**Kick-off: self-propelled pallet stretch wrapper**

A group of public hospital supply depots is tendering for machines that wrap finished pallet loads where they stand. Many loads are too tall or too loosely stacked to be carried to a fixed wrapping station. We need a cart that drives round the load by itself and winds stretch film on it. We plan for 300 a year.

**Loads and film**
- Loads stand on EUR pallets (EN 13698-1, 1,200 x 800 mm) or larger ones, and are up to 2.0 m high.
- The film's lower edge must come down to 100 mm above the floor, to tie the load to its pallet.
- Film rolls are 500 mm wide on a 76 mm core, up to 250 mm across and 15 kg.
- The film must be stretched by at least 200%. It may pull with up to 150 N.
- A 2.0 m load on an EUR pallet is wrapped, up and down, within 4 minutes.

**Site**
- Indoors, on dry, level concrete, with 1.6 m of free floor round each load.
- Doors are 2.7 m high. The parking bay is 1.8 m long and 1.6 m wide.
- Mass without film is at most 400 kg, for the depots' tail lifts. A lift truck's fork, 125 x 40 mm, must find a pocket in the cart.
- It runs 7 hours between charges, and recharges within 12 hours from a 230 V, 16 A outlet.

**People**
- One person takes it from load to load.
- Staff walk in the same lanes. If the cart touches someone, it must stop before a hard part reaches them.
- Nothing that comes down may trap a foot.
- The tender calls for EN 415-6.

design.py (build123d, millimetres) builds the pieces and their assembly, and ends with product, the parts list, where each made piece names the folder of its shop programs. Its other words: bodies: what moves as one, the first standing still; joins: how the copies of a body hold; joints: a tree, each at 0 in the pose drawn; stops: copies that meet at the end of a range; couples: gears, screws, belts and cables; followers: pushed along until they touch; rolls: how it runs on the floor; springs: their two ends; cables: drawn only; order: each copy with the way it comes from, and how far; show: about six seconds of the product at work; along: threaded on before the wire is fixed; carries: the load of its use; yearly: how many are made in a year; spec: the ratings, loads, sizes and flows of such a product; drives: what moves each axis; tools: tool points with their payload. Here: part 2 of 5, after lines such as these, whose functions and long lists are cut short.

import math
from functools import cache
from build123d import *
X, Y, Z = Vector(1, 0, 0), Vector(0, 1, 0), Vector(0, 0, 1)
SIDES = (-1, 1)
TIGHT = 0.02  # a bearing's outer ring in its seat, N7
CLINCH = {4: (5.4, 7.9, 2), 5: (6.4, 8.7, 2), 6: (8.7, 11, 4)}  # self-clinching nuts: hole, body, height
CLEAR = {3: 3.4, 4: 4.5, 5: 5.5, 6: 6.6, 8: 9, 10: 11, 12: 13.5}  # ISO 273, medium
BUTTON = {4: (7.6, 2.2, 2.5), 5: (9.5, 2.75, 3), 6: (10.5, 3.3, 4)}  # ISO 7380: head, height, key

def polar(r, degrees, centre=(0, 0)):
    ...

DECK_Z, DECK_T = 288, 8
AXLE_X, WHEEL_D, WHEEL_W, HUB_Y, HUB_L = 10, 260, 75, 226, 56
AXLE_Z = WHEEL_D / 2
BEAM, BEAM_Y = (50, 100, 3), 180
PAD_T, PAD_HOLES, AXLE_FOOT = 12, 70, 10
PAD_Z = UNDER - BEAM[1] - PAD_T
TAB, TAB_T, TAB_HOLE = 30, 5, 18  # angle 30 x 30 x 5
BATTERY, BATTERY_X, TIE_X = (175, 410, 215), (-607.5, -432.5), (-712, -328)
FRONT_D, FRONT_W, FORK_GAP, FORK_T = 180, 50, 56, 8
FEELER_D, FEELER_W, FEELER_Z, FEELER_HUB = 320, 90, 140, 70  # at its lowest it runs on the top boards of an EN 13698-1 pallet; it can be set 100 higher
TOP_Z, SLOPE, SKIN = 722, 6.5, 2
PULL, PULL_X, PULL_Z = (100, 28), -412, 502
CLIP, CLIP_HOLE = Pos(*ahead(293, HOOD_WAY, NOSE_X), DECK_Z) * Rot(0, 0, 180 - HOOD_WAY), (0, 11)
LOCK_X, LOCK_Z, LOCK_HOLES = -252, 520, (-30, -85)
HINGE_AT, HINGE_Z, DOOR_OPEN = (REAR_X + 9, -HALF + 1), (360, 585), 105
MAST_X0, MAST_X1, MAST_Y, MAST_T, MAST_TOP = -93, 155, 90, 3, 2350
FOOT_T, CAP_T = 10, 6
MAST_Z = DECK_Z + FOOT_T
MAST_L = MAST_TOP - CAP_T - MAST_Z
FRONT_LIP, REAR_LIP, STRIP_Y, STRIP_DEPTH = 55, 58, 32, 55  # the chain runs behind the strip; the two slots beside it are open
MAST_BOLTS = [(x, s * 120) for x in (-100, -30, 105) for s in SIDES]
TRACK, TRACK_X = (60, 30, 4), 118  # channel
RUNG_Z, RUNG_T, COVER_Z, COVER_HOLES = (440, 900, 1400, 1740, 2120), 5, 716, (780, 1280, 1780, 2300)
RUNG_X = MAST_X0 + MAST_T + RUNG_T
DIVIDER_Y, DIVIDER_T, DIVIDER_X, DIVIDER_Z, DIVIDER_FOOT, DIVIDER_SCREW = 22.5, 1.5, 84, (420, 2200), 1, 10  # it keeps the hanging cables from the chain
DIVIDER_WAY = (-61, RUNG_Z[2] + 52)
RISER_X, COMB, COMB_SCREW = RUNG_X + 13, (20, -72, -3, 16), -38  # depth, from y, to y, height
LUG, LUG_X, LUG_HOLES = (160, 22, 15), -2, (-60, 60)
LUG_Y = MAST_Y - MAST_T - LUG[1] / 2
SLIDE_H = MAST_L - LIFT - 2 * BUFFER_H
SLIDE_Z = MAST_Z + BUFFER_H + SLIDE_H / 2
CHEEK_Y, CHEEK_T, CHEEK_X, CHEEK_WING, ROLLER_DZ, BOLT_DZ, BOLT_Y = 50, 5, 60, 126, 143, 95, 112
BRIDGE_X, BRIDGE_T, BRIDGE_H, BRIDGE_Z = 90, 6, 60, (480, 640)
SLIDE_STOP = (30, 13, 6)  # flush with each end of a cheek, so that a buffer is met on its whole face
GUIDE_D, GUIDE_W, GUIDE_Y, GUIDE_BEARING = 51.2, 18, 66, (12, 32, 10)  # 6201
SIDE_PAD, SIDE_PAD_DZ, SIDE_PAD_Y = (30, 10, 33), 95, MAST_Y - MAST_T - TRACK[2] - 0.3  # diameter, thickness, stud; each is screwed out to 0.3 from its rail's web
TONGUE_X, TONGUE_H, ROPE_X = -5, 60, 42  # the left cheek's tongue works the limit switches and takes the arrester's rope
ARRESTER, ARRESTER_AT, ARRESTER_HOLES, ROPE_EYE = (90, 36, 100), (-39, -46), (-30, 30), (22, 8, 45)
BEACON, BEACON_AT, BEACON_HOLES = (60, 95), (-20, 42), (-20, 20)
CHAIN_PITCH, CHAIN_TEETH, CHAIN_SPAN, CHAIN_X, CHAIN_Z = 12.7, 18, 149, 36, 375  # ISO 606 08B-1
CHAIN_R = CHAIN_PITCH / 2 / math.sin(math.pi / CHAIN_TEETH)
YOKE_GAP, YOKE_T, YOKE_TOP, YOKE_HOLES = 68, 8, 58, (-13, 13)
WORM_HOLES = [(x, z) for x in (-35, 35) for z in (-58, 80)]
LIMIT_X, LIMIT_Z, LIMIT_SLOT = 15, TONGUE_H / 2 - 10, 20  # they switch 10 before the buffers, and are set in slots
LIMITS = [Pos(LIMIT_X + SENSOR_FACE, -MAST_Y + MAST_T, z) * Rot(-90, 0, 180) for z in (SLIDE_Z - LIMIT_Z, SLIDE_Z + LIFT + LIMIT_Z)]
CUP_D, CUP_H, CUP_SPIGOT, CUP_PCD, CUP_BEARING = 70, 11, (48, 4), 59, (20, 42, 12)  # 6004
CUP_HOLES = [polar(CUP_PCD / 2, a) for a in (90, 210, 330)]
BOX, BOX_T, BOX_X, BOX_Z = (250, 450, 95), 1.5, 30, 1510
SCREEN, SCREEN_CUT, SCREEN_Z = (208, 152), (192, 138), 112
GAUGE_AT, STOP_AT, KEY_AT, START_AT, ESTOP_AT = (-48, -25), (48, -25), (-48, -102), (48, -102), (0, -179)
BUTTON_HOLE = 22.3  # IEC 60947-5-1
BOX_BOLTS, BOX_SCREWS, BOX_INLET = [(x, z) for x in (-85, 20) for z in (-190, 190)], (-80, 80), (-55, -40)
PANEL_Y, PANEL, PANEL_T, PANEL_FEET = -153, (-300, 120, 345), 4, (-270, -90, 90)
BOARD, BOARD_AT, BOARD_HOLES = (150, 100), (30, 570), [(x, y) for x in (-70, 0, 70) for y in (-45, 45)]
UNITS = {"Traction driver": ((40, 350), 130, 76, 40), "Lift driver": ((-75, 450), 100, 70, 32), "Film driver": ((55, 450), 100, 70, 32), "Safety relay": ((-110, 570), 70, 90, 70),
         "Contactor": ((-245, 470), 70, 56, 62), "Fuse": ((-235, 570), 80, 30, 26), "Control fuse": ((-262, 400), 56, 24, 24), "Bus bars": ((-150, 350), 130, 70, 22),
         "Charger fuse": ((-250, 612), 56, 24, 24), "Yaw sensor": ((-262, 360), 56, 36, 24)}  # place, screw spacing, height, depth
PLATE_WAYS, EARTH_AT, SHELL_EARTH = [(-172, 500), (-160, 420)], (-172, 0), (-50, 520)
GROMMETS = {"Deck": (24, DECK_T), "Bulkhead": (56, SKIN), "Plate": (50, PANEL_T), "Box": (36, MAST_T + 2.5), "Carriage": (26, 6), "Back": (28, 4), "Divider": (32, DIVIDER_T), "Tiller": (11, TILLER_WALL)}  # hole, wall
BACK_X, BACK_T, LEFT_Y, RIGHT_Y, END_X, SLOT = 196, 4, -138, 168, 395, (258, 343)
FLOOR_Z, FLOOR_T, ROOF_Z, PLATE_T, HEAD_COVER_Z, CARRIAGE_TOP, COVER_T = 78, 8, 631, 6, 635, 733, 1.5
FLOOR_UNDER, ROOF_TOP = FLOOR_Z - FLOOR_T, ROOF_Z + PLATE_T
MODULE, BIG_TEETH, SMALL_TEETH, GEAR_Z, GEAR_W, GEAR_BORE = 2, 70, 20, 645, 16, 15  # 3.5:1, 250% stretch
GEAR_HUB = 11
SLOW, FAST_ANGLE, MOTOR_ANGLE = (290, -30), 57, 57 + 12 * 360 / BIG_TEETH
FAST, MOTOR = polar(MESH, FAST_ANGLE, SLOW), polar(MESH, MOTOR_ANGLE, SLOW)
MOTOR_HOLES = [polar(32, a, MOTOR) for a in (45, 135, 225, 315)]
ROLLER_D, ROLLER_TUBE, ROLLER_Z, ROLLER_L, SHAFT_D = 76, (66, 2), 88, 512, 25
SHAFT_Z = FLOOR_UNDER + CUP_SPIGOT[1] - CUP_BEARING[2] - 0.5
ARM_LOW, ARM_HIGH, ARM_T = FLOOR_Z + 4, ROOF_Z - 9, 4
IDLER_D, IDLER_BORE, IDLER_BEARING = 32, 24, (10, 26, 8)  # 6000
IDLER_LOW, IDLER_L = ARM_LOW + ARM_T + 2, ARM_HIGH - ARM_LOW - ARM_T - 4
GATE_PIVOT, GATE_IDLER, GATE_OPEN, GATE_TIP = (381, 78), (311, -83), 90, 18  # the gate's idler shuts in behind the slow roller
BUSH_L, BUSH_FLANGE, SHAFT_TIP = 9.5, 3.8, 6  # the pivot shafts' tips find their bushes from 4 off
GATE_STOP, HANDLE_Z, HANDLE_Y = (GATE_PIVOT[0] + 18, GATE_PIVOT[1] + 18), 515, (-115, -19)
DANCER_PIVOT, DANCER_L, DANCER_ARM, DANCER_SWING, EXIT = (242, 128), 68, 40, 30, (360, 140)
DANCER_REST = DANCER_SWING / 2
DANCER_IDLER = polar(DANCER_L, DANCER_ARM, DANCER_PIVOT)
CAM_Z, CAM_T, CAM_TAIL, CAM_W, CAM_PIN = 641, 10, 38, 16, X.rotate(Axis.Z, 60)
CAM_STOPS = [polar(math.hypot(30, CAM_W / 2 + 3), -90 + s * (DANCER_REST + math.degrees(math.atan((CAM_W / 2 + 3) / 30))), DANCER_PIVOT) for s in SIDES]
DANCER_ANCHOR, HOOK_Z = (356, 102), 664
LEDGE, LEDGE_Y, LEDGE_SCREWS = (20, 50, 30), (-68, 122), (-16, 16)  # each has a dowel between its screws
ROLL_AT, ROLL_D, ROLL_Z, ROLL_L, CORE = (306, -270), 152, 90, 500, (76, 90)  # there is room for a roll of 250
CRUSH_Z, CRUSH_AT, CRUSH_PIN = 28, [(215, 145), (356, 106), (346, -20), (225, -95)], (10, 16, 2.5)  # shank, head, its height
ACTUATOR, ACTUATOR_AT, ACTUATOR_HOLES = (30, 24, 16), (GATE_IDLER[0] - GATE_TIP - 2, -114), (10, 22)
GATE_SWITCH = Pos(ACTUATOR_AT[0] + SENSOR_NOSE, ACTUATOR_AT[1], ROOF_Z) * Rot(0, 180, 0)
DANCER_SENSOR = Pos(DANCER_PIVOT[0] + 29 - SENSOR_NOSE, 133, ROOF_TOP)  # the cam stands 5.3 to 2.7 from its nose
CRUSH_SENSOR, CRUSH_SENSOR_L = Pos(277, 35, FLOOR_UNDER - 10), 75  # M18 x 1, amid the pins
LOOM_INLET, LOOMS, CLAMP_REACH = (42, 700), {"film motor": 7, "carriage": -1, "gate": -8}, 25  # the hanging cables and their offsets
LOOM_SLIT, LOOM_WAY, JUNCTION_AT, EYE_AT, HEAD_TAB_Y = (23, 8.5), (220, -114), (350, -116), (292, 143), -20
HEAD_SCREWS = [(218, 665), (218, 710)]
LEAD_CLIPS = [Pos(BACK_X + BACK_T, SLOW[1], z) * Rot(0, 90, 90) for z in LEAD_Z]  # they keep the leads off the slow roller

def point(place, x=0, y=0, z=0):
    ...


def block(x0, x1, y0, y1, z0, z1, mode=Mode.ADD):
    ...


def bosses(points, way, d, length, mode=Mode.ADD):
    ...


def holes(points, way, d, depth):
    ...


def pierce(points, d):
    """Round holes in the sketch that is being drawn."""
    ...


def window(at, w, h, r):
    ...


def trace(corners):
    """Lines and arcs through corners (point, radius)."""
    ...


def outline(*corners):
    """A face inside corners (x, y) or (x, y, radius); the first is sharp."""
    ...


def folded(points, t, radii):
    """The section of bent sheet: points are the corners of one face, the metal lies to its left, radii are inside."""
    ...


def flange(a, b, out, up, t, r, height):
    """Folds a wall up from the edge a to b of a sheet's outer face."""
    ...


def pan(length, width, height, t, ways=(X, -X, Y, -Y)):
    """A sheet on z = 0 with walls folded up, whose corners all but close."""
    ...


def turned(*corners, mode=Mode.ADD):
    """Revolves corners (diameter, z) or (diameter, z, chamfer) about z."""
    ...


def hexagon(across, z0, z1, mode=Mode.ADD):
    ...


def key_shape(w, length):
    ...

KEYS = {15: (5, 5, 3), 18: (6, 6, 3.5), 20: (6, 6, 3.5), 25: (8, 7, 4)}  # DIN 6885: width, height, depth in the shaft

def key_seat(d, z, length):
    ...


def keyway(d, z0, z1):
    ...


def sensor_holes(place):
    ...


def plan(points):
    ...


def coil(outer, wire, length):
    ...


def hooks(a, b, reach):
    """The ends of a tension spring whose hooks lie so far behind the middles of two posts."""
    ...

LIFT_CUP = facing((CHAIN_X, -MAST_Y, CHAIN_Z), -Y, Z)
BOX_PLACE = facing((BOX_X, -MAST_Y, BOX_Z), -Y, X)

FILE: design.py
def mast_side(side):
    corners = [(MAST_X1, side * REAR_LIP), (MAST_X1, side * MAST_Y), (MAST_X0, side * MAST_Y), (MAST_X0, side * FRONT_LIP)]
    extrude(Pos(0, 0, MAST_Z) * folded(corners[::side], MAST_T, MAST_T), MAST_L, dir=Z)
    holes([(MAST_X0, side * (FRONT_LIP + 13), z) for z in COVER_HOLES], X, CLINCH[5][0], MAST_T)


@cache
def make_left_mast_side():
    with BuildPart() as wall:
        mast_side(-1)
        holes([point(LIFT_CUP)], Y, CUP_SPIGOT[0] + 0.2, MAST_T)
        holes([point(LIFT_CUP, *p) for p in CUP_HOLES], Y, CLEAR[5], MAST_T)
        holes([point(BOX_PLACE, *p) for p in BOX_BOLTS], Y, CLINCH[6][0], MAST_T)
        holes([point(BOX_PLACE, *BOX_INLET)], Y, GROMMETS["Box"][0], MAST_T)
        with BuildSketch(Plane.XZ.offset(MAST_Y)):
            with Locations(*[(p.X, p.Z) for place in LIMITS for p in sensor_holes(place)]):
                SlotOverall(LIMIT_SLOT, CLEAR[4], rotation=90)
        extrude(amount=-MAST_T, mode=Mode.SUBTRACT)
    return wall.part


@cache
def make_right_mast_side():
    with BuildPart() as wall:
        mast_side(1)
        holes([(CHAIN_X, MAST_Y, CHAIN_Z)], -Y, 34, MAST_T)
        holes([(CHAIN_X + x, MAST_Y, CHAIN_Z + z) for x, z in WORM_HOLES], -Y, CLINCH[6][0], MAST_T)
    return wall.part


BUFFERS = [(TRACK_X, s * (CHEEK_Y - 3)) for s in SIDES]


@cache
def make_mast_foot():
    with BuildPart() as foot:
        with BuildSketch():
            add(outline((MAST_X1, MAST_Y), (128, MAST_Y, 3), (128, 140, 8), (-122, 140, 8), (-122, -140, 8), (128, -140, 8), (128, -MAST_Y, 3), (MAST_X1, -MAST_Y)))
            window((-10, 0), 120, 120, 15)
            pierce(MAST_BOLTS, CLEAR[12])
            pierce(BUFFERS, 6)
        extrude(amount=FOOT_T)
    return foot.part


@cache
def make_guide_rail():
    w, h, wall = TRACK
    with BuildPart() as rail:
        with BuildSketch():
            Rectangle(w, h, align=(Align.CENTER, Align.MIN))
            with Locations((0, wall)):
                Rectangle(w - 2 * wall, h, align=(Align.CENTER, Align.MIN), mode=Mode.SUBTRACT)
        extrude(amount=MAST_L)
    return rail.part


@cache
def make_mast_rung():
    with BuildPart() as rung:
        with BuildSketch():
            RectangleRounded(2 * FRONT_LIP + 40, 40, 3)
            pierce([(y, 0) for y in (COMB_SCREW, DIVIDER_SCREW, LOOM_INLET[0])], CLEAR[4])
        extrude(amount=RUNG_T)
    return rung.part


@cache
def make_cable_divider():
    low, high = DIVIDER_Z
    with BuildPart() as divider:
        extrude(Pos(0, 0, low) * folded([(DIVIDER_X, DIVIDER_Y), (RUNG_X, DIVIDER_Y), (RUNG_X, DIVIDER_FOOT)], DIVIDER_T, DIVIDER_T), high - low, dir=Z)
        holes([(RUNG_X, DIVIDER_SCREW, z) for z in RUNG_Z], X, CLINCH[4][0], DIVIDER_T)
        holes([(DIVIDER_WAY[0], DIVIDER_Y, DIVIDER_WAY[1])], -Y, GROMMETS["Divider"][0], DIVIDER_T)
    return divider.part


@cache
def make_cap_lug():
    with BuildPart() as lug:
        with BuildSketch():
            Rectangle(*LUG[:2])
            pierce([(x, 0) for x in LUG_HOLES], 8)
        extrude(amount=-LUG[2])
    return lug.part


SLOT_SCREWS = [(y, MAST_TOP - 32) for y in (-12, 12)]
ARRESTER_SCREWS, BEACON_SCREWS = [[(x + dx, y) for dx in offsets] for (x, y), offsets in ((ARRESTER_AT, ARRESTER_HOLES), (BEACON_AT, BEACON_HOLES))]


@cache
def make_slot_cover():
    with BuildPart() as cover:
        extrude(Pos(0, 0, MAST_Z) * folded([(MAST_X1 - STRIP_DEPTH, -STRIP_Y), (MAST_X1, -STRIP_Y), (MAST_X1, STRIP_Y), (MAST_X1 - STRIP_DEPTH, STRIP_Y)], SKIN, SKIN), MAST_L - 10, dir=Z)
        holes([(MAST_X1, y, z) for y, z in SLOT_SCREWS], -X, CLEAR[5], SKIN)
    return cover.part


@cache
def make_mast_cap():
    root, half = MAST_X1 - SKIN - CAP_T - 8, STRIP_Y - 8
    with BuildPart() as cap:
        with BuildSketch(Plane.XY.offset(-CAP_T)):
            add(outline((root, -half), (root, half), (root - 4, half), (root - 4, half + 7), (MAST_X1, half + 7), (MAST_X1, MAST_Y, 6), (MAST_X0 - SKIN, MAST_Y, 6), (MAST_X0 - SKIN, -MAST_Y, 6),
                        (MAST_X1, -MAST_Y, 6), (MAST_X1, -half - 7), (root - 4, -half - 7), (root - 4, -half)))
            pierce([(LUG_X + x, s * LUG_Y) for x in LUG_HOLES for s in SIDES] + [(CHAIN_X, y) for y in YOKE_HOLES] + ARRESTER_SCREWS + [BEACON_AT], CLEAR[8])
            pierce(BEACON_SCREWS, CLEAR[4])
            pierce(BUFFERS, 6)
        extrude(amount=CAP_T)
        flange((root, -half, 0), (root, half, 0), X, -Z, CAP_T, 8, 44)
        holes([(MAST_X1, y, z - MAST_TOP) for y, z in SLOT_SCREWS], -X, 5, 10)
    return cap.part


@cache
def make_service_cover():
    with BuildPart() as cover:
        with BuildSketch():
            add(outline((0, COVER_Z), (MAST_Y - 7, COVER_Z, 3), (MAST_Y - 7, MAST_TOP - CAP_T - 1, 3), (7 - MAST_Y, MAST_TOP - CAP_T - 1, 3), (7 - MAST_Y, COVER_Z, 3)))
            pierce([(s * (FRONT_LIP + 13), z) for z in COVER_HOLES for s in SIDES], 6.5)
        extrude(amount=SKIN)
    return cover.part


@cache
def make_slide_cheek():
    outer = CHEEK_Y + CHEEK_T
    with BuildPart() as cheek:
        extrude(folded([(CHEEK_X, CHEEK_Y), (BACK_X, CHEEK_Y), (BACK_X, CHEEK_WING)], CHEEK_T, CHEEK_T), SLIDE_H / 2, both=True)
        half = TONGUE_H / 2
        tongue = outline((CHEEK_X, half + 10), (CHEEK_X - 10, half), (TONGUE_X, half, 5), (TONGUE_X, -half, 5), (CHEEK_X - 10, -half), (CHEEK_X, -half - 10))
        extrude(Plane.XZ.offset(-CHEEK_Y) * tongue, CHEEK_T, dir=Y)
        holes([(ROPE_X, outer, 0)], -Y, CLEAR[8], CHEEK_T)
        holes([(TRACK_X, outer, s * SIDE_PAD_DZ) for s in SIDES], -Y, 10, CHEEK_T)
        holes([(TRACK_X, outer, s * ROLLER_DZ) for s in SIDES], -Y, 12.1, CHEEK_T)
        holes([(BACK_X, BOLT_Y, s * BOLT_DZ) for s in SIDES], -X, CLEAR[8], CHEEK_T)
    return cheek.part


ANCHOR_SCREWS = (-18, 18)


@cache
def make_slide_bridge():
    with BuildPart() as bridge:
        with BuildSketch():
            Rectangle(2 * CHEEK_Y, BRIDGE_H)
            pierce([(0, z) for z in ANCHOR_SCREWS], CLEAR[6])
            pierce([(LOOM_INLET[0], 0)], CLEAR[4])
        extrude(amount=BRIDGE_T)
    return bridge.part


@cache
def make_slide_stop():
    length, width, t = SLIDE_STOP
    with BuildPart() as stop:
        with BuildSketch():
            Rectangle(length, width)
        extrude(amount=t)
    return stop.part


@cache
def make_guide_roller():
    _, seat, width = GUIDE_BEARING
    with BuildPart() as roller:
        turned((seat - 0.06, -4, 0.5), (GUIDE_D, -4, 1.5), (GUIDE_D, GUIDE_W - 4, 1.5), (24, GUIDE_W - 4), (24, width), (seat - 0.06, width))
    return roller.part


STUD_L = GUIDE_Y - CHEEK_Y


@cache
def make_guide_stud():
    d, _, width = GUIDE_BEARING
    collar = CHEEK_T - STUD_L
    with BuildPart() as stud:
        turned((0, -STUD_L - 15), (10, -STUD_L - 15, 1), (10, -STUD_L - 1), (7.8, -STUD_L - 1), (7.8, 2 - STUD_L), (d, 2 - STUD_L, 0.5), (d, collar), (18, collar), (18, 0, 0.5), (d, 0), (d, width + 2, 1), (0, width + 2))
    return stud.part


@cache
def make_bearing_cup():
    seat, width = CUP_BEARING[1] - TIGHT, CUP_BEARING[2]
    spigot, sunk = CUP_SPIGOT
    with BuildPart() as cup:
        turned((seat, -sunk, 0.5), (spigot, -sunk, 0.5), (spigot, 0), (CUP_D, 0), (CUP_D, CUP_H, 0.5), (36, CUP_H), (36, width + 0.5 - sunk), (seat, width + 0.5 - sunk))
        holes([(*p, 0) for p in CUP_HOLES], Z, CLEAR[5], CUP_H)
    return cup.part


LIFT_KEYS = {20: (5, 22), 18: (128, 40)}


@cache
def make_lift_shaft():
    with BuildPart() as shaft:
        turned((0, -98), (20, -98, 1), (20, 20), (25, 20), (25, MAST_Y + 2), (17.98, MAST_Y + 2), (17.98, MAST_Y + 78, 1), (6, MAST_Y + 78), (6, MAST_Y + 58), (0, MAST_Y + 58))
        for d, seat in LIFT_KEYS.items():
            key_seat(d, *seat)
    return shaft.part


@cache
def make_idler_yoke():
    half = YOKE_GAP / 2 + YOKE_T
    with BuildPart() as yoke:
        extrude(Plane.YZ * folded([(half, -18), (half, YOKE_TOP), (-half, YOKE_TOP), (-half, -18)], YOKE_T, 10), 20, both=True)
        holes([(0, -half, 0)], Y, 12.5, 2 * half)
        holes([(0, y, YOKE_TOP) for y in YOKE_HOLES], -Z, 8, YOKE_T)
    return yoke.part


# ---- Control box and electrical plate

@cache
def make_box_back():
    width, height = BOX[0] - 2 * BOX_T - 6, BOX[1] - 2 * BOX_T
    with BuildPart() as back:
        pan(width, height, 26, 2.5, (Y, -Y))
        holes([(*p, 0) for p in BOX_BOLTS], Z, CLEAR[6], 2.5)
        holes([(*BOX_INLET, 0)], Z, GROMMETS["Box"][0], 2.5)
        holes([(x, -height, 16) for x in BOX_SCREWS], Y, CLINCH[4][0], 2 * height)
    return back.part


@cache
def make_control_box():
    """Its face lies on z = 0, seen from -z."""
    face = lambda x, y: (-x, y, 0)
    with BuildPart() as case:
        pan(*BOX, BOX_T)
        block(-SCREEN_CUT[0] / 2, SCREEN_CUT[0] / 2, SCREEN_Z - SCREEN_CUT[1] / 2, SCREEN_Z + SCREEN_CUT[1] / 2, 0, BOX_T, Mode.SUBTRACT)
        block(-GAUGE_AT[0] - 26, -GAUGE_AT[0] + 26, GAUGE_AT[1] - 12, GAUGE_AT[1] + 12, 0, BOX_T, Mode.SUBTRACT)
        holes([face(*p) for p in (STOP_AT, KEY_AT, START_AT, ESTOP_AT)], Z, BUTTON_HOLE, BOX_T)
        holes([(x, -BOX[1], BOX[2] - 16) for x in BOX_SCREWS], Y, CLEAR[4], 2 * BOX[1])
    return case.part


UNIT_SCREWS = [(at[0] + s * span / 2, at[1]) for at, span, *_ in UNITS.values() for s in SIDES]
BOARD_POSTS = [(BOARD_AT[0] + x, BOARD_AT[1] + z) for x, z in BOARD_HOLES]


@cache
def make_electrical_plate():
    x0, x1, height = PANEL
    with BuildPart() as plate:
        extrude(Plane.YZ.offset(x0) * folded([(-30, DECK_Z), (PANEL_T, DECK_Z), (PANEL_T, DECK_Z + height)], PANEL_T, PANEL_T), x1 - x0, dir=X)
        holes([(x, -18, DECK_Z) for x in PANEL_FEET], Z, CLEAR[6], PANEL_T)
        holes([(x, 0, z) for x, z in UNIT_SCREWS], Y, 4, PANEL_T)
        holes([(x, 0, z) for x, z in BOARD_POSTS], Y, 3, PANEL_T)
        holes([(x, 0, z) for x, z in PLATE_WAYS], Y, GROMMETS["Plate"][0], PANEL_T)
    return plate.part


@cache
def make_control_board():
    with BuildPart() as board:
        with BuildSketch():
            Rectangle(*BOARD)
            pierce(BOARD_HOLES, 3.2)
        extrude(amount=1.6)
    return board.part


# ---- Film carriage

BACK_FACE = BACK_X + BACK_T


@cache
def make_carriage_back():
    low = FLOOR_UNDER
    with BuildPart() as back:
        extrude(Pos(0, 0, low) * folded([(BACK_X + 40, RIGHT_Y), (BACK_X, RIGHT_Y), (BACK_X, LEFT_Y), (SLOT[0], LEFT_Y)], BACK_T, BACK_T), CARRIAGE_TOP - 4 - low, dir=Z)
        holes([(BACK_X, s * BOLT_Y, SLIDE_Z + k * BOLT_DZ) for s in SIDES for k in SIDES], X, CLEAR[8], BACK_T)
        holes([(BACK_X, *LOOM_INLET)], X, GROMMETS["Back"][0], BACK_T)
        holes([point(clip, *CLIP_HOLE) for clip in LEAD_CLIPS], -X, 4, BACK_T)
        holes([(x, RIGHT_Y, z) for x, z in HEAD_SCREWS], -Y, 5, BACK_T)
    return back.part


def carriage_plate_holes():
    pierce([SLOW, FAST], CUP_SPIGOT[0] + 0.2)
    pierce([(c[0] + x, c[1] + y) for c in (SLOW, FAST) for x, y in CUP_HOLES], 5)
    pierce([GATE_PIVOT, DANCER_PIVOT], 16)
    pierce([EXIT], CLEAR[5])


PLATE_LEFT, PLATE_RIGHT = LEFT_Y + BACK_T, RIGHT_Y - BACK_T
LEDGES = [(BACK_FACE + LEDGE[0] / 2, y) for y in LEDGE_Y]
ROOF_SCREWS = [(x, y + dy) for x, y in LEDGES for dy in LEDGE_SCREWS]


@cache
def make_carriage_floor():
    x, y = ROLL_AT
    with BuildPart() as floor:
        with BuildSketch():
            add(outline((BACK_FACE, 0), (BACK_FACE, PLATE_LEFT, 5), (x - 40, PLATE_LEFT), (x - 40, y - 42, 41), (x + 44, y - 42, 41), (x + 44, -50, 30), (END_X - 2, 20, 30),
                        (END_X + 18, 98, 14), (375, PLATE_RIGHT, 10), (BACK_FACE, PLATE_RIGHT, 5)))
            carriage_plate_holes()
            pierce([ROLL_AT], CLEAR[10])
            pierce(CRUSH_AT, CRUSH_PIN[0] + 1.5)  # room to tilt
            pierce([GATE_STOP], 8)
            pierce(plan([point(CRUSH_SENSOR)]), 18.5)
        extrude(amount=-FLOOR_T)
    return floor.part


@cache
def make_carriage_roof():
    with BuildPart() as roof:
        with BuildSketch():
            add(outline((BACK_FACE + 0.5, 0), (BACK_FACE + 0.5, PLATE_LEFT + 0.5, 5), (END_X - 2, PLATE_LEFT + 0.5, 3), (END_X - 2, PLATE_RIGHT - 0.5, 3), (BACK_FACE + 0.5, PLATE_RIGHT - 0.5, 5)))
            carriage_plate_holes()
            pierce([LOOM_WAY], GROMMETS["Carriage"][0])
            pierce([MOTOR], 40.2)
            pierce(MOTOR_HOLES, CLEAR[5])
            pierce(ROOF_SCREWS, CLEAR[6])
            pierce(CAM_STOPS + LEDGES, 6)
            pierce([DANCER_ANCHOR], 8)
            pierce([(JUNCTION_AT[0] + s * 28, JUNCTION_AT[1]) for s in SIDES] + plan(sensor_holes(DANCER_SENSOR)), 4)
            pierce(plan(sensor_holes(GATE_SWITCH)), CLEAR[4])
        extrude(amount=PLATE_T)
    return roof.part


@cache
def make_ledge():
    with BuildPart() as ledge:
        block(-LEDGE[0] / 2, LEDGE[0] / 2, -LEDGE[1] / 2, LEDGE[1] / 2, -LEDGE[2], 0)
        holes([(0, y, 0) for y in (0, *LEDGE_SCREWS)], -Z, 6, LEDGE[2])
    return ledge.part


HEAD_COVER = Pos((BACK_X + END_X) / 2, (LEFT_Y + RIGHT_Y - 0.5) / 2, CARRIAGE_TOP) * Rot(180, 0, 0)
EYE = Pos(*EYE_AT, CARRIAGE_TOP)
EYE_HOLES = (-14, 14)


@cache
def make_head_cover():
    local = lambda *p: point(HEAD_COVER.inverse(), *p)
    with BuildPart() as cover:
        pan(END_X - BACK_X, RIGHT_Y - LEFT_Y + 0.5 + 2 * COVER_T, CARRIAGE_TOP - HEAD_COVER_Z, COVER_T, (X, Y, -Y))
        holes([local(x, RIGHT_Y, z) for x, z in HEAD_SCREWS], -Y, CLEAR[5], COVER_T)
        holes([local(END_X, HEAD_TAB_Y, ROOF_TOP + TAB_HOLE)], -X, CLEAR[6], COVER_T)
        holes([local(*point(EYE, x)) for x in EYE_HOLES], Z, CLEAR[4], COVER_T)
        holes([local(*point(EYE))], Z, 9, COVER_T)
    return cover.part


GEAR_L = GEAR_HUB + GEAR_W
GEAR_KEY = (GEAR_L / 2, 18)


@cache
def make_roller_shaft():
    """z = 0 lies under the gear's hub."""
    d, _, width = CUP_BEARING
    low, end = SHAFT_Z - GEAR_Z, GEAR_L - 1
    with BuildPart() as shaft:
        turned((0, low), (d, low, 1), (d, low + width), (SHAFT_D, low + width), (SHAFT_D, -width), (d, -width), (d, -0.5, 0.5), (GEAR_BORE - 0.02, -0.5), (GEAR_BORE - 0.02, end, 0.5), (5, end), (5, end - 16), (0, end - 16))
        key_seat(GEAR_BORE, *GEAR_KEY)
    return shaft.part


@cache
def make_roller_tube():
    d, wall = ROLLER_TUBE
    with BuildPart() as tube:
        turned((d - 2 * wall, 0), (d, 0), (d, ROLLER_L), (d - 2 * wall, ROLLER_L))
    return tube.part


@cache
def make_roller_disc():
    with BuildPart() as disc:
        with BuildSketch():
            Circle(ROLLER_TUBE[0] / 2 - ROLLER_TUBE[1] - 0.1)
            pierce([(0, 0)], SHAFT_D + 0.2)
            pierce([(21, 0)], 4.5)  # vent
        extrude(amount=4)
    return disc.part


@cache
def make_roller_skin():
    with BuildPart() as skin:
        turned((ROLLER_TUBE[0] + 0.1, 0), (ROLLER_D, 0), (ROLLER_D, ROLLER_L), (ROLLER_TUBE[0] + 0.1, ROLLER_L))
    return skin.part


BACKLASH = 0.15


def involute_gear(teeth):
    """The outline of a 20 degree spur gear with a tooth on +x."""
    pitch = MODULE * teeth / 2
    base, root, tip = pitch * math.cos(math.radians(20)), pitch - 1.25 * MODULE, pitch + MODULE
    involute = lambda r: math.tan(a := math.acos(min(base / r, 1))) - a
    half = lambda r: math.degrees((math.pi * MODULE / 2 - BACKLASH) / (2 * pitch) + involute(pitch) - involute(r))
    start = max(base, root)
    radii, edges = [start, start + (tip - start) * 0.4, tip], []
    for k in range(teeth):
        a, step = k * 360 / teeth, 360 / teeth
        edges += [Edge.make_three_point_arc(*[polar(r, a + s * half(r)) for r in radii]) for s in SIDES]
        edges.append(Edge.make_three_point_arc(*[polar(tip, a + s * half(tip)) for s in (-1, 0, 1)]))
        edges.append(Edge.make_three_point_arc(polar(root, a + half(start)), polar(root, a + step / 2), polar(root, a + step - half(start))))
        if start > root:
            edges += [Edge.make_line(polar(root, a + s * half(start)), polar(start, a + s * half(start))) for s in SIDES]
    return Face(Wire(edges))


def gear_blank(teeth):
    tip = MODULE * (teeth + 2)
    with BuildPart() as blank:
        turned((GEAR_BORE, 0, 0.5), (26, 0, 0.5), (26, GEAR_HUB), (tip, GEAR_HUB), (tip, GEAR_L), (GEAR_BORE, GEAR_L, 0.5))
    return blank.part


def gear(teeth):
    with BuildPart() as wheel:
        extrude(Pos(0, 0, GEAR_HUB) * involute_gear(teeth), GEAR_W, dir=Z)
        turned((0, 0), (26, 0, 0.5), (26, GEAR_HUB), (0, GEAR_HUB))
        turned((0, 0), (GEAR_BORE + 1, 0), (GEAR_BORE, 0.5), (GEAR_BORE, GEAR_L - 0.5), (GEAR_BORE + 1, GEAR_L), (0, GEAR_L), mode=Mode.SUBTRACT)
        keyway(GEAR_BORE, 0, GEAR_L)
    return wheel.part


@cache
def make_stretch_gear():
    return gear(BIG_TEETH)


@cache
def make_pinion():
    return gear(SMALL_TEETH)


@cache
def make_idler_tube():
    seat, width = IDLER_BEARING[1] - TIGHT / 2, IDLER_BEARING[2] + 0.2  # the axle alone spaces the bearings
    with BuildPart() as tube:
        turned((seat, 0, 0.3), (IDLER_D, 0, 0.5), (IDLER_D, IDLER_L, 0.5), (seat, IDLER_L, 0.3), (seat, IDLER_L - width), (IDLER_BORE, IDLER_L - width), (IDLER_BORE, width), (seat, width))
    return tube.part


def axle(extra):
    d, _, width = IDLER_BEARING
    low, high = -extra, IDLER_L + extra
    with BuildPart() as rod:
        turned((5, low), (d, low, 0.5), (d, width), (13, width), (13, IDLER_L - width), (d, IDLER_L - width), (d, high, 0.5), (5, high), (5, high - 15), (0, high - 15), (0, low + 15), (5, low + 15))
    return rod.part


@cache
def make_idler_axle():
    return axle(2)


@cache
def make_tie_axle():
    return axle(IDLER_LOW - FLOOR_Z)


@cache
def make_pivot_bush():
    with BuildPart() as bush:
        turned((12.1, -BUSH_L, 0.3), (16.04, -BUSH_L, 0.5), (16.04, 0), (22, 0), (22, BUSH_FLANGE, 0.3), (12.1, BUSH_FLANGE, 1.5))
    return bush.part


def pivot_shaft(top):
    turned((0, FLOOR_Z - BUSH_L), (12, FLOOR_Z - BUSH_L, 0.5), (12, top), (6, top + SHAFT_TIP), (0, top + SHAFT_TIP))


@cache
def make_gate_shaft():
    with BuildPart() as shaft:
        pivot_shaft(ROOF_Z + BUSH_L)
    return shaft.part


@cache
def make_dancer_shaft():
    with BuildPart() as shaft:
        pivot_shaft(CAM_Z + CAM_T)
        holes([Z * (CAM_Z + CAM_T / 2) + CAM_PIN * 6], -CAM_PIN, 5, 12)
    return shaft.part


@cache
def make_gate_end():
    x, y = GATE_IDLER
    inner = END_X - SKIN
    with BuildPart() as end:
        with BuildSketch():
            add(outline((inner, 0), (inner, GATE_PIVOT[1] + 12, 12), (inner - 24, GATE_PIVOT[1] + 12, 12), (inner - 24, y + GATE_TIP, 15), (x - GATE_TIP, y + GATE_TIP, GATE_TIP), (x - GATE_TIP, LEFT_Y + 10, 4),
                        (SLOT[1] - 6, LEFT_Y + 10), (SLOT[1] + 2, LEFT_Y + SKIN), (inner, LEFT_Y + SKIN, 4)))
            pierce([FAST], ROLLER_D + 5)
            pierce([GATE_PIVOT], 12.2)
            pierce([GATE_IDLER], CLEAR[5])
            pierce([(ACTUATOR_AT[0] + dx, ACTUATOR_AT[1]) for dx in ACTUATOR_HOLES], CLEAR[4])
        extrude(amount=ARM_T)
    return end.part


@cache
def make_gate_guard():
    with BuildPart() as guard:
        extrude(Pos(0, 0, ARM_LOW) * folded([(SLOT[1], LEFT_Y), (END_X, LEFT_Y), (END_X, GATE_PIVOT[1])], SKIN, SKIN), ROOF_Z - 2 - ARM_LOW, dir=Z)
        holes([(END_X, y, HANDLE_Z) for y in HANDLE_Y], -X, CLEAR[4], SKIN)
    return guard.part


@cache
def make_dancer_arm():
    with BuildPart() as arm:
        with BuildSketch():
            SlotCenterPoint((DANCER_L / 2, 0), (0, 0), 24)
            pierce([(0, 0)], 12.2)
            pierce([(DANCER_L, 0)], CLEAR[5])
        extrude(amount=ARM_T)
    return arm.part


@cache
def make_dancer_cam():
    """An eccentric that nears the sensor as the dancer swings; its tail takes the spring and meets the stops."""
    with BuildPart() as cam:
        with BuildSketch():
            with Locations((0, 5)):
                Circle(25)
            add(outline((-CAM_W / 2, 0), (-CAM_W / 2, -CAM_TAIL - 8, 6), (CAM_W / 2, -CAM_TAIL - 8, 6), (CAM_W / 2, 0)))
            pierce([(0, 0)], 12)
            pierce([(0, -CAM_TAIL)], 8)
        extrude(amount=CAM_T)
        holes([Z * CAM_T / 2 + CAM_PIN * 32], -CAM_PIN, 5, 56)
    return cam.part


DANCER = Pos(*DANCER_PIVOT) * Rot(0, 0, DANCER_REST)
DANCER_HOOKS = hooks(Vector(*DANCER_ANCHOR, HOOK_Z), point(DANCER, 0, -CAM_TAIL, HOOK_Z), 5.75)
DANCER_COIL = (22, 3.5, (DANCER_HOOKS[1] - DANCER_HOOKS[0]).length)


@cache
def make_dancer_spring():
    return coil(*DANCER_COIL)


SEATS_TOP, SEAT_H, SEAT_DEPTH, SEAT_TUBE = 450, 50, 25, (40, 2)
# The roll's brake: a spring presses the seats on the drag washer with 180 N, which holds the film back with 30 to 50 N. An O-ring grips the core.
BRAKE_COIL, THRUST_T, RING_Z, RING_GROOVE = (36, 3.5, 28), 2, 24, (68.8, 4.8)
SPINDLE_L = SEATS_TOP + THRUST_T + BRAKE_COIL[2]


@cache
def make_roll_spindle():
    with BuildPart() as spindle:
        turned((10, 0), (25, 0, 0.5), (25, SPINDLE_L, 1), (10, SPINDLE_L), (10, SPINDLE_L - 30), (0, SPINDLE_L - 30), (0, 30), (10, 30))
    return spindle.part


@cache
def make_roll_brake_spring():
    return coil(*BRAKE_COIL)


SEAT_FLANGE = ROLL_Z - FLOOR_Z - 2


@cache
def make_lower_core_seat():
    with BuildPart() as seat:
        turned((25.4, 0, 0.5), (110, 0, 1), (110, SEAT_FLANGE, 1), (CORE[0] - 0.4, SEAT_FLANGE), (CORE[0] - 0.4, SEAT_H, 6), (SEAT_TUBE[0] - 0.08, SEAT_H, 0.5), (SEAT_TUBE[0] - 0.08, SEAT_H - SEAT_DEPTH), (25.4, SEAT_H - SEAT_DEPTH))
        root, width = RING_GROOVE
        turned((root, RING_Z - width / 2), (CORE[0], RING_Z - width / 2), (CORE[0], RING_Z + width / 2), (root, RING_Z + width / 2), mode=Mode.SUBTRACT)
    return seat.part


@cache
def make_upper_core_seat():
    with BuildPart() as seat:
        turned((SEAT_TUBE[0] - 0.08, 0, 0.5), (CORE[0] - 0.4, 0, 1), (CORE[0] - 0.4, SEAT_H, 10), (25.4, SEAT_H, 0.5), (25.4, SEAT_DEPTH), (SEAT_TUBE[0] - 0.08, SEAT_DEPTH))
    return seat.part


SEAT_TUBE_L = SEATS_TOP - 2 - 2 * (SEAT_H - SEAT_DEPTH)


@cache
def make_seat_tube():
    (d, wall), turned_l = SEAT_TUBE, SEAT_DEPTH + 1
    with BuildPart() as tube:
        turned((d - 2 * wall, 0), (d, 0, 0.5), (d, turned_l), (d + 2, turned_l), (d + 2, SEAT_TUBE_L - turned_l), (d, SEAT_TUBE_L - turned_l), (d, SEAT_TUBE_L, 0.5), (d - 2 * wall, SEAT_TUBE_L))
    return tube.part


@cache
def make_drag_washer():
    with BuildPart() as washer:
        turned((25.6, 0), (78, 0), (78, 2), (25.6, 2))
    return washer.part


@cache
def make_crush_plate():
    x, y = ROLL_AT
    with BuildPart() as plate:
        with BuildSketch():
            add(outline((BACK_X, 0), (BACK_X, PLATE_LEFT, 10), (x - 42, PLATE_LEFT - 20, 20), (x - 42, y - 42, 41), (x + 42, y - 42, 41), (x + 42, -50, 30), (375, 40, 30), (375, PLATE_RIGHT, 15),
                        (DANCER_IDLER[0], DANCER_IDLER[1] + 22, 40), (BACK_X, PLATE_RIGHT, 10)))
            pierce(CRUSH_AT, CLEAR[6])
        extrude(amount=SKIN)
    return plate.part


CRUSH_PIN_L = FLOOR_Z - CRUSH_Z - SKIN


@cache
def make_crush_pin():
    """It is screwed to the plate and hangs by its head in the carriage's floor."""
    d, head, height = CRUSH_PIN
    with BuildPart() as pin:
        turned((6, 0), (d, 0, 0.5), (d, CRUSH_PIN_L), (head, CRUSH_PIN_L), (head, CRUSH_PIN_L + height, 0.5), (0, CRUSH_PIN_L + height), (0, 16), (6, 16))
    return pin.part


# ---- Standard parts

SOCKET = {3: (5.5, 2.5), 4: (7, 3), 5: (8.5, 4), 6: (10, 5), 8: (13, 6), 10: (16, 8), 12: (18, 10)}  # ISO 4762: head, key
HEXAGON = {5: (8, 3.5, 6), 6: (10, 4, 7), 8: (13, 5.3, 9.2), 10: (16, 6.4, 11.4), 12: (18, 7.5, 14.4), 16: (24, 10, 19.6)}  # across, head, lock nut


@cache
def make_cap_screw(d, length):
    head, key = SOCKET[d]
    with BuildPart() as screw:
        turned((0, -length), (d, -length, 0.5), (d, 0), (head, 0), (head, d, d / 10), (0, d))
        hexagon(key, 0.45 * d, d, Mode.SUBTRACT)
    return screw.part


@cache
def make_button_screw(d, length):
    head, height, key = BUTTON[d]
    with BuildPart() as screw:
        turned((0, -length), (d, -length, 0.5), (d, 0), (head, 0), (head, 0.15 * height), (0.8 * head, 0.65 * height), (0.5 * head, height), (0, height))
        hexagon(key, 0.4 * height, height, Mode.SUBTRACT)
    return screw.part


@cache
def make_bolt(d, length):
    with BuildPart() as bolt:
        turned((0, -length), (d, -length, 0.6), (d, 0), (0, 0))
        hexagon(HEXAGON[d][0], 0, HEXAGON[d][1])
    return bolt.part


@cache
def make_set_screw(d, length):
    with BuildPart() as screw:
        turned((0, -length), (d, -length, 0.6), (d, 0), (0, 0))
        hexagon(d / 2, -0.4 * length, 0, Mode.SUBTRACT)
    return screw.part


@cache
def make_lock_nut(d):
    across, _, height = HEXAGON[d]
    with BuildPart() as nut:
        hexagon(across, 0, 0.74 * height)
        turned((0, 0), (0.94 * across, 0), (0.94 * across, height, 0.07 * across), (0, height))
        holes([(0, 0, 0)], Z, d, height)
    return nut.part


@cache
def make_nut(d, across, height):
    with BuildPart() as nut:
        hexagon(across, 0, height)
        holes([(0, 0, 0)], Z, d, height)
    return nut.part


@cache
def make_clinch_nut(d):
    shank, body, height = CLINCH[d]
    with BuildPart() as nut:
        turned((d, -0.9), (shank, -0.9), (shank, 0), (body, 0), (body, height), (d, height))
    return nut.part


WELD_NUT, SWITCH_NUT = {4: (9, 3.5), 8: (14, 6.5)}, {12: (17, 4), 18: (24, 4)}  # DIN 929, and the nuts of barrel switches: across, height


@cache
def make_grommet(hole, wall):
    """It lines a hole in a wall that stands on z = 0."""
    with BuildPart() as grommet:
        turned((hole - 3, -1.5, 0.6), (hole + 5, -1.5, 0.6), (hole + 5, 0), (hole, 0), (hole, wall), (hole + 5, wall), (hole + 5, wall + 1.5, 0.6), (hole - 3, wall + 1.5, 0.6))
    return grommet.part

@cache
def make_slit_grommet(hole, wall):
    """It snaps in from above. Its membrane is slit for a row of cables, and keeps fingers from the gears."""
    with BuildPart() as grommet:
        turned((hole - 3, -1.5), (hole + 1.6, -1.5, 0.8), (hole + 1.6, 0), (hole, 0), (hole, wall), (hole + 5, wall), (hole + 5, wall + 1.5, 0.6), (0, wall + 1.5), (0, wall), (hole - 3, wall))
        with BuildSketch(Plane.XY.offset(wall)):
            SlotOverall(*LOOM_SLIT)
        extrude(amount=1.5, mode=Mode.SUBTRACT)
    return grommet.part


@cache
def make_ring(bore, outside, height):
    with BuildPart() as ring:
        turned((bore, 0), (outside, 0), (outside, height), (bore, height))
    return ring.part


@cache
def make_o_ring(bore, cord):
    with BuildPart() as ring:
        Torus((bore + cord) / 2, cord / 2)
    return ring.part


@cache
def make_rod(d, z0, z1):
    with BuildPart() as rod:
        turned((0, z0), (d, z0, 0.6), (d, z1, 0.6), (0, z1))
    return rod.part


def make_inner_ring(bore, outside, width):
    return make_ring(bore, bore + 0.32 * (outside - bore), width)


def make_outer_ring(bore, outside, width):
    return make_ring(bore + 0.32 * (outside - bore) + 0.2, outside, width)


@cache
def make_key(d, length):
    """DIN 6885 A, as it lies in a shaft along z."""
    w, h, depth = KEYS[d]
    with BuildPart() as key:
        extrude(Plane.YZ.offset(d / 2 - depth) * key_shape(w, length), h, dir=X)
    return key.part


@cache
def make_buffer(d, height, stud, length):
    with BuildPart() as buffer:
        turned((0, -length), (stud, -length), (stud, 0), (d, 0), (d, height, 2), (0, height))
    return buffer.part


@cache
def make_hook_stud(height):
    with BuildPart() as stud:
        turned((0, -6), (8, -6), (8, 0), (14, 0), (14, height - 2), (8, height - 2), (8, height + 2), (14, height + 2), (14, height + 5), (0, height + 5))
    return stud.part


@cache
def make_board_post():
    with BuildPart() as post:
        hexagon(5.5, 0, 10)
        bosses([(0, 0, 0)], -Z, 3, 6)
        holes([(0, 0, 10)], -Z, 3, 7)
    return post.part


# ---- Bought wheels and drives

TRACTION_AT = (-112, -5)  # the motor's axis beside the axle


@cache
def make_transaxle():
    pad = PAD_Z - AXLE_Z
    with BuildPart() as case:
        with BuildSketch(Plane.XZ.offset(30)):
            Circle(72)
            with Locations(TRACTION_AT):
                Circle(54)
            add(outline((0, -66), (0, 66), (TRACTION_AT[0], TRACTION_AT[1] + 50), (TRACTION_AT[0], TRACTION_AT[1] - 50)))
        extrude(amount=80)
        bosses([(0, 4 - HUB_Y, 0)], Y, 48, 2 * HUB_Y - 8)
        for s in SIDES:
            block(-48, 48, s * BEAM_Y - 20, s * BEAM_Y + 20, pad - AXLE_FOOT, pad)
            block(-18, 18, s * BEAM_Y - 20, s * BEAM_Y + 20, 0, pad)
        holes([(k * PAD_HOLES / 2, s * BEAM_Y, pad) for s in SIDES for k in SIDES], -Z, CLEAR[10], AXLE_FOOT)
        for s in SIDES:
            holes([(0, s * HUB_Y, 0)], Y * -s, 25.1, 120)
            holes([(0, s * (HUB_Y - 20), 0)], Y * -s, 32.1, 6.2)
    return case.part


@cache
def make_traction_motor():
    with BuildPart() as motor:
        turned((0, 0), (104, 0), (104, 12), (96, 12), (96, 170, 3), (0, 170))
        bosses([(-46, y, 140) for y in (-10, 10)], -X, 9, 12)
    return motor.part


@cache
def make_traction_brake():
    with BuildPart() as brake:
        turned((0, 0), (84, 0), (84, 40, 2), (44, 40), (44, 58, 2), (0, 58))
        bosses([(-40, 0, 20)], -X, 10, 10)
        bosses([(-25, 28, 8)], -X, 8, 90)
        bosses([(-115, 28, 8)], -X, 18, 35)
    return brake.part


WHEEL_KEY = (26, 40)


@cache
def make_half_shaft():
    with BuildPart() as shaft:
        turned((0, -118), (25, -118), (25, -26.1), (32, -26.1), (32, -20.1), (25, -20.1), (25, 0), (20, 0), (20, HUB_L - 1), (16, HUB_L - 1), (16, HUB_L + 23, 1), (0, HUB_L + 23))
        key_seat(20, *WHEEL_KEY)
    return shaft.part


RIM_D = 186


@cache
def make_rear_rim():
    out = 4 + WHEEL_W
    with BuildPart() as rim:
        turned((20.03, 0), (48, 0), (48, 40), (RIM_D - 14, 46), (RIM_D - 14, 6), (RIM_D, 6), (RIM_D, out - 2), (RIM_D - 16, out - 2, 2), (RIM_D - 28, HUB_L), (20.03, HUB_L))
        for k in range(5):
            extrude(Rot(0, 0, 72 * k) * Pos(0, 0, HUB_L - 1) * outline((24, -9), (RIM_D / 2 - 8, -6), (RIM_D / 2 - 8, 6), (24, 9)), 14, dir=Z)
        holes([(*polar(56, 36 + 72 * k), 0) for k in range(5)], Z, 22, out)
        keyway(20, 0, HUB_L)
    return rim.part


def tyre(bore, outside, z0, z1, r):
    revolve(Plane.XZ * outline((bore / 2, z0), (outside / 2, z0, r), (outside / 2, z1, r), (bore / 2, z1)), Axis.Z)


@cache
def make_rear_tyre():
    with BuildPart() as wheel:
        tyre(RIM_D, WHEEL_D, 4, 4 + WHEEL_W, 16)
    return wheel.part


@cache
def make_front_tyre():
    with BuildPart() as wheel:
        tyre(FRONT_D - 36, FRONT_D, -FRONT_W / 2, FRONT_W / 2, 10)
    return wheel.part


def wheel_core(sleeve, rim, half):
    """A wheel's centre with its sealed bearings, captive on the collar of its sleeve."""
    turned((sleeve + 0.1, -half), (52, -half), (52, -6), (rim - 12, -6), (rim - 12, -half), (rim, -half), (rim, half), (rim - 12, half), (rim - 12, 6), (52, 6), (52, half), (sleeve + 0.1, half),
           (sleeve + 0.1, 5.1), (sleeve + 8.1, 5.1), (sleeve + 8.1, -5.1), (sleeve + 0.1, -5.1))


@cache
def make_wheel_sleeve(bore, outside, length):
    with BuildPart() as sleeve:
        turned((bore, -length / 2), (outside, -length / 2), (outside, -5), (outside + 8, -5), (outside + 8, 5), (outside, 5), (outside, length / 2), (bore, length / 2))
    return sleeve.part


@cache
def make_front_rim():
    with BuildPart() as rim:
        wheel_core(22, FRONT_D - 36, FRONT_W / 2)
    return rim.part


@cache
def make_feeler_rim():
    with BuildPart() as rim:
        wheel_core(30, 170, FEELER_HUB / 2 - 2)
        for s in SIDES:
            turned((168, s * 31), (184, s * 31), (184, s * 33), (168, s * 33))
    return rim.part


@cache
def make_feeler_tyre():
    with BuildPart() as wheel:
        revolve(Plane.XZ * outline((85, -31), (92, -31), (92, -33), (125, -FEELER_W / 2 - 3, 50), (FEELER_D / 2, -FEELER_W / 2 + 3, 20), (FEELER_D / 2, FEELER_W / 2 - 3, 20), (125, FEELER_W / 2 + 3, 50), (92, 33), (92, 31), (85, 31)), Axis.Z)
        with PolarLocations(FEELER_D / 2, 36):
            Box(12, 6, FEELER_W, mode=Mode.SUBTRACT)  # tread
    return wheel.part


@cache
def make_lift_reducer():
    """The output axis is y, and the flange lies on y = 0."""
    with BuildPart() as case:
        block(-46, 46, 0, 8, -67, 90)
        block(-50, 50, 8, 78, -48, 70)
        bosses([(-50, 47, 40)], -X, 76, 16)
        holes([(x, 0, z) for x, z in WORM_HOLES], Y, CLEAR[6], 8)
        holes([(0, 0, 0)], Y, 30.1, 78)
        holes([(0, 29.9, 0)], Y, 60.1, 20.2)
    return case.part


@cache
def make_lift_output():
    with BuildPart() as sleeve:
        turned((18, 2), (30, 2), (30, 30), (60, 30), (60, 50), (30, 50), (30, 79), (18, 79))
        keyway(18, 2, 79)
    return sleeve.part


LIFT_MOTOR_L = 165


@cache
def make_lift_motor():
    with BuildPart() as motor:
        turned((0, 0), (80, 0, 2), (80, LIFT_MOTOR_L, 3), (0, LIFT_MOTOR_L))
        bosses([(38, y, 140) for y in (-10, 10)], X, 8, 12)
    return motor.part


@cache
def make_lift_brake():
    """The encoder stands on its end."""
    with BuildPart() as brake:
        turned((0, 0), (72, 0), (72, 36, 2), (50, 36), (50, 60, 2), (0, 60))
        bosses([(34, 0, 18), (22, 0, 48)], X, 10, 12)
    return brake.part


@cache
def make_load_arrester():
    """It hangs under z = 0, and its rope leaves downward."""
    length, width, height = ARRESTER
    with BuildPart() as case:
        extrude(Plane.XZ * outline((-length / 2, 0), (-length / 2, -height, 40), (length / 2, -height, 40), (length / 2, 0)), width / 2, both=True)
        bosses([(length / 2 - 8, 0, -height)], Z, 14, height / 2)
        holes([(x, 0, 0) for x in ARRESTER_HOLES], -Z, 8, 18)
    return case.part


@cache
def make_rope_eye():
    d, t, length = ROPE_EYE
    with BuildPart() as eye:
        turned((CLEAR[8], 0), (d, 0, 0.5), (d, t, 0.5), (CLEAR[8], t))
        bosses([(d / 2 - 3, 0, t / 2)], X, t - 1, length + 3 - d / 2)
    return eye.part


@cache
def make_side_pad():
    """Its face lies on z = 0."""
    d, t, stud = SIDE_PAD
    with BuildPart() as pad:
        turned((0, -t - stud), (10, -t - stud, 1), (10, -t), (d, -t), (d, 0, 1.5), (0, 0))
        hexagon(5, -t - stud, 6 - t - stud, Mode.SUBTRACT)
    return pad.part


def sprocket_teeth():
    with BuildSketch() as teeth:
        Circle(CHAIN_R + 2.6)
        with PolarLocations(CHAIN_R, CHAIN_TEETH):
            Circle(4.3, mode=Mode.SUBTRACT)
            Polygon((-1.4, -4), (5, -6.4), (5, 6.4), (-1.4, 4), align=None, mode=Mode.SUBTRACT)
    return teeth.sketch


@cache
def make_drive_sprocket():
    with BuildPart() as sprocket:
        extrude(sprocket_teeth(), 3.6, both=True)
        bosses([(0, 0, -8)], Z, 46, 28)
        Hole(20.02 / 2)
        keyway(20, -8, 20)
        holes([(0, 0, 13)], -X, 6, 25)
    return sprocket.part


@cache
def make_idler_sprocket():
    with BuildPart() as sprocket:
        extrude(sprocket_teeth(), 3.6, both=True)
        bosses([(0, 0, -9)], Z, 46, 18)
        Hole(20.1 / 2)
        holes([(0, 0, -5.1)], Z, 28.1, 10.2)
    return sprocket.part


@cache
def make_lift_chain():
    """Side plates and rollers, round two sprockets; the lower one stands at the origin."""
    span, step = CHAIN_SPAN * CHAIN_PITCH, 360 / CHAIN_TEETH
    rollers = [(s * CHAIN_R, k * CHAIN_PITCH) for s in SIDES for k in range(CHAIN_SPAN + 1)]
    rollers += [polar(CHAIN_R, s * k * step, (0, span * (s > 0))) for s in SIDES for k in range(1, CHAIN_TEETH // 2)]
    with BuildPart() as chain:
        with BuildSketch(Plane.XY.offset(3.9), Plane.XY.offset(-7)):
            SlotCenterPoint((0, span / 2), (0, 0), 2 * CHAIN_R + 11.8)
            SlotCenterPoint((0, span / 2), (0, 0), 2 * CHAIN_R - 11.8, mode=Mode.SUBTRACT)
        extrude(amount=3.1)
        with Locations(*rollers):
            Cylinder(8.51 / 2, 7.8)
    return chain.part


ANCHOR_T = BRIDGE_X - CHAIN_X - CHAIN_R - 5.95


@cache
def make_chain_anchor():
    """About the chain's pitch line."""
    back = BRIDGE_X - CHAIN_X - CHAIN_R
    with BuildPart() as anchor:
        block(-6, back, -14, 14, -12, 12)
        block(back - ANCHOR_T, back, -14, 14, -BRIDGE_H / 2, BRIDGE_H / 2)
        block(-7, back - ANCHOR_T, -7.02, 7.02, -40, 40, Mode.SUBTRACT)
        holes([(back, 0, z) for z in ANCHOR_SCREWS], -X, 6, ANCHOR_T)
    return anchor.part


@cache
def make_film_gearmotor():
    with BuildPart() as motor:
        turned((0, -270), (76, -270, 3), (76, -85), (80, -85), (80, 0), (40, 0), (40, 4), (20.1, 4), (20.1, -10), (30.1, -10), (30.1, -20.2), (20.1, -20.2), (20.1, -42), (0, -42))
        holes([(x - MOTOR[0], y - MOTOR[1], 0) for x, y in MOTOR_HOLES], -Z, 5, 14)
        bosses([(x, -34, -240) for x in (-20, -6)], -Y, 8, 10)
    return motor.part


@cache
def make_film_motor_shaft():
    low = ROOF_Z - GEAR_Z
    with BuildPart() as shaft:
        turned((0, low - 40), (20, low - 40), (20, low - 20.1), (30, low - 20.1), (30, low - 10.1), (20, low - 10.1), (20, 0), (GEAR_BORE - 0.02, 0), (GEAR_BORE - 0.02, GEAR_L - 1, 0.5), (5, GEAR_L - 1), (5, GEAR_L - 17), (0, GEAR_L - 17))
        key_seat(GEAR_BORE, *GEAR_KEY)
    return shaft.part


# ---- Bought fittings

def barbs(half_w, half_h, sheet):
    """Snap catches behind a panel whose face is z = 0."""
    for s in SIDES:
        extrude(Plane.XZ * outline((s * half_w, -sheet), (s * (half_w + 0.7), -sheet), (s * half_w, -sheet - 5)), half_h, both=True)


@cache
def make_flush_pull():
    w, h = PULL
    with BuildPart() as pull:
        with BuildSketch():
            RectangleRounded(w, h, 3)
        extrude(amount=2.5)
        block(4.1 - w / 2, w / 2 - 4.1, 3.1 - h / 2, h / 2 - 3.1, -16, 0)
        barbs(w / 2 - 4.1, 5, SKIN)
        block(6 - w / 2, w / 2 - 6, 5 - h / 2, h / 2 - 5, -14, 3, Mode.SUBTRACT)
    return pull.part


@cache
def make_lock_case():
    with BuildPart() as case:
        with BuildSketch():
            with Locations((0, -38)):
                RectangleRounded(32, 136, 5)
        extrude(amount=9)
        bosses([(0, 0, 0)], -Z, 22, 18)
        holes([(0, 0, -18)], Z, 12.1, 27)
        holes([(0, 0, z) for z in [-10.1]], Z, 17.1, 4.2)
        holes([(0, y, 0) for y in LOCK_HOLES], Z, 4, 8)
    return case.part


@cache
def make_lock_cylinder():
    with BuildPart() as cover:
        block(-10, 10, -102, -70, 9, 13)
        block(-10, 10, -87, -84, 12, 13, Mode.SUBTRACT)
    return cover.part


@cache
def make_lock_handle():
    with BuildPart() as handle:
        turned((5, -22), (12, -22), (12, -10), (17, -10), (17, -6), (12, -6), (12, 9.3), (0, 9.3), (0, -11), (5, -11))
        extrude(Pos(0, 0, 9.3) * outline((0, 16), (-11, 16, 5), (-11, -66, 3), (11, -66, 3), (11, 16, 5)), 6, dir=Z)
    return handle.part


@cache
def make_lock_cam():
    with BuildPart() as cam:
        with BuildSketch(Plane.XY.offset(-25)):
            SlotCenterPoint((-19, 0), (0, 0), 18)
            pierce([(0, 0)], CLEAR[5])
        extrude(amount=3)
    return cam.part


@cache
def make_hinge_pin():
    """The half on the body: a knuckle, its pin, a leaf to weld and a stop for the other half."""
    with BuildPart() as half:
        turned((0, -30), (14, -30, 2), (14, 0), (8, 0), (8, 22, 1), (0, 22))
        block(-9, -5, 1.5, 22, -30, 0)
        extrude(Rot(0, 0, DOOR_OPEN) * Pos(0, 0, -10) * outline((-5, -5), (-13, -5), (-13, -9), (-2, -9), (-2, -5)), 10, dir=Z)
        extrude(Rot(0, 0, DOOR_OPEN) * outline((-8, -5), (-13, -5), (-13, -9), (-8, -9)), 10, dir=Z)
    return half.part


@cache
def make_hinge_socket():
    with BuildPart() as half:
        turned((8.1, 0), (14, 0), (14, 30, 2), (0, 30), (0, 23), (8.1, 23))
        block(-32, -4.5, -5, -1, 0, 28)
    return half.part


@cache
def make_gate_handle():
    y0, y1 = HANDLE_Y
    path = Wire(trace([(Vector(0, y0, 0), 0), (Vector(20, y0, 0), 8), (Vector(20, y1, 0), 8), (Vector(0, y1, 0), 0)]))
    with BuildPart() as handle:
        with BuildSketch(Plane.YZ):
            with Locations((y0, 0)):
                Circle(4)
        sweep(path=path)
        holes([(0, y, 0) for y in HANDLE_Y], X, 4, 9)
    return handle.part


@cache
def make_film():
    return make_ring(CORE[1], ROLL_D, ROLL_L)


# ---- Bought electrics

POSTS_Y = (-170, 170)


@cache
def make_battery():
    w, length, h = BATTERY
    with BuildPart() as battery:
        with BuildSketch():
            RectangleRounded(w, length, 6)
        extrude(amount=h)
        chamfer(battery.edges().group_by(Axis.Z)[0], 3)
        bosses([(0, y, h) for y in POSTS_Y], Z, 20, 14)
    return battery.part
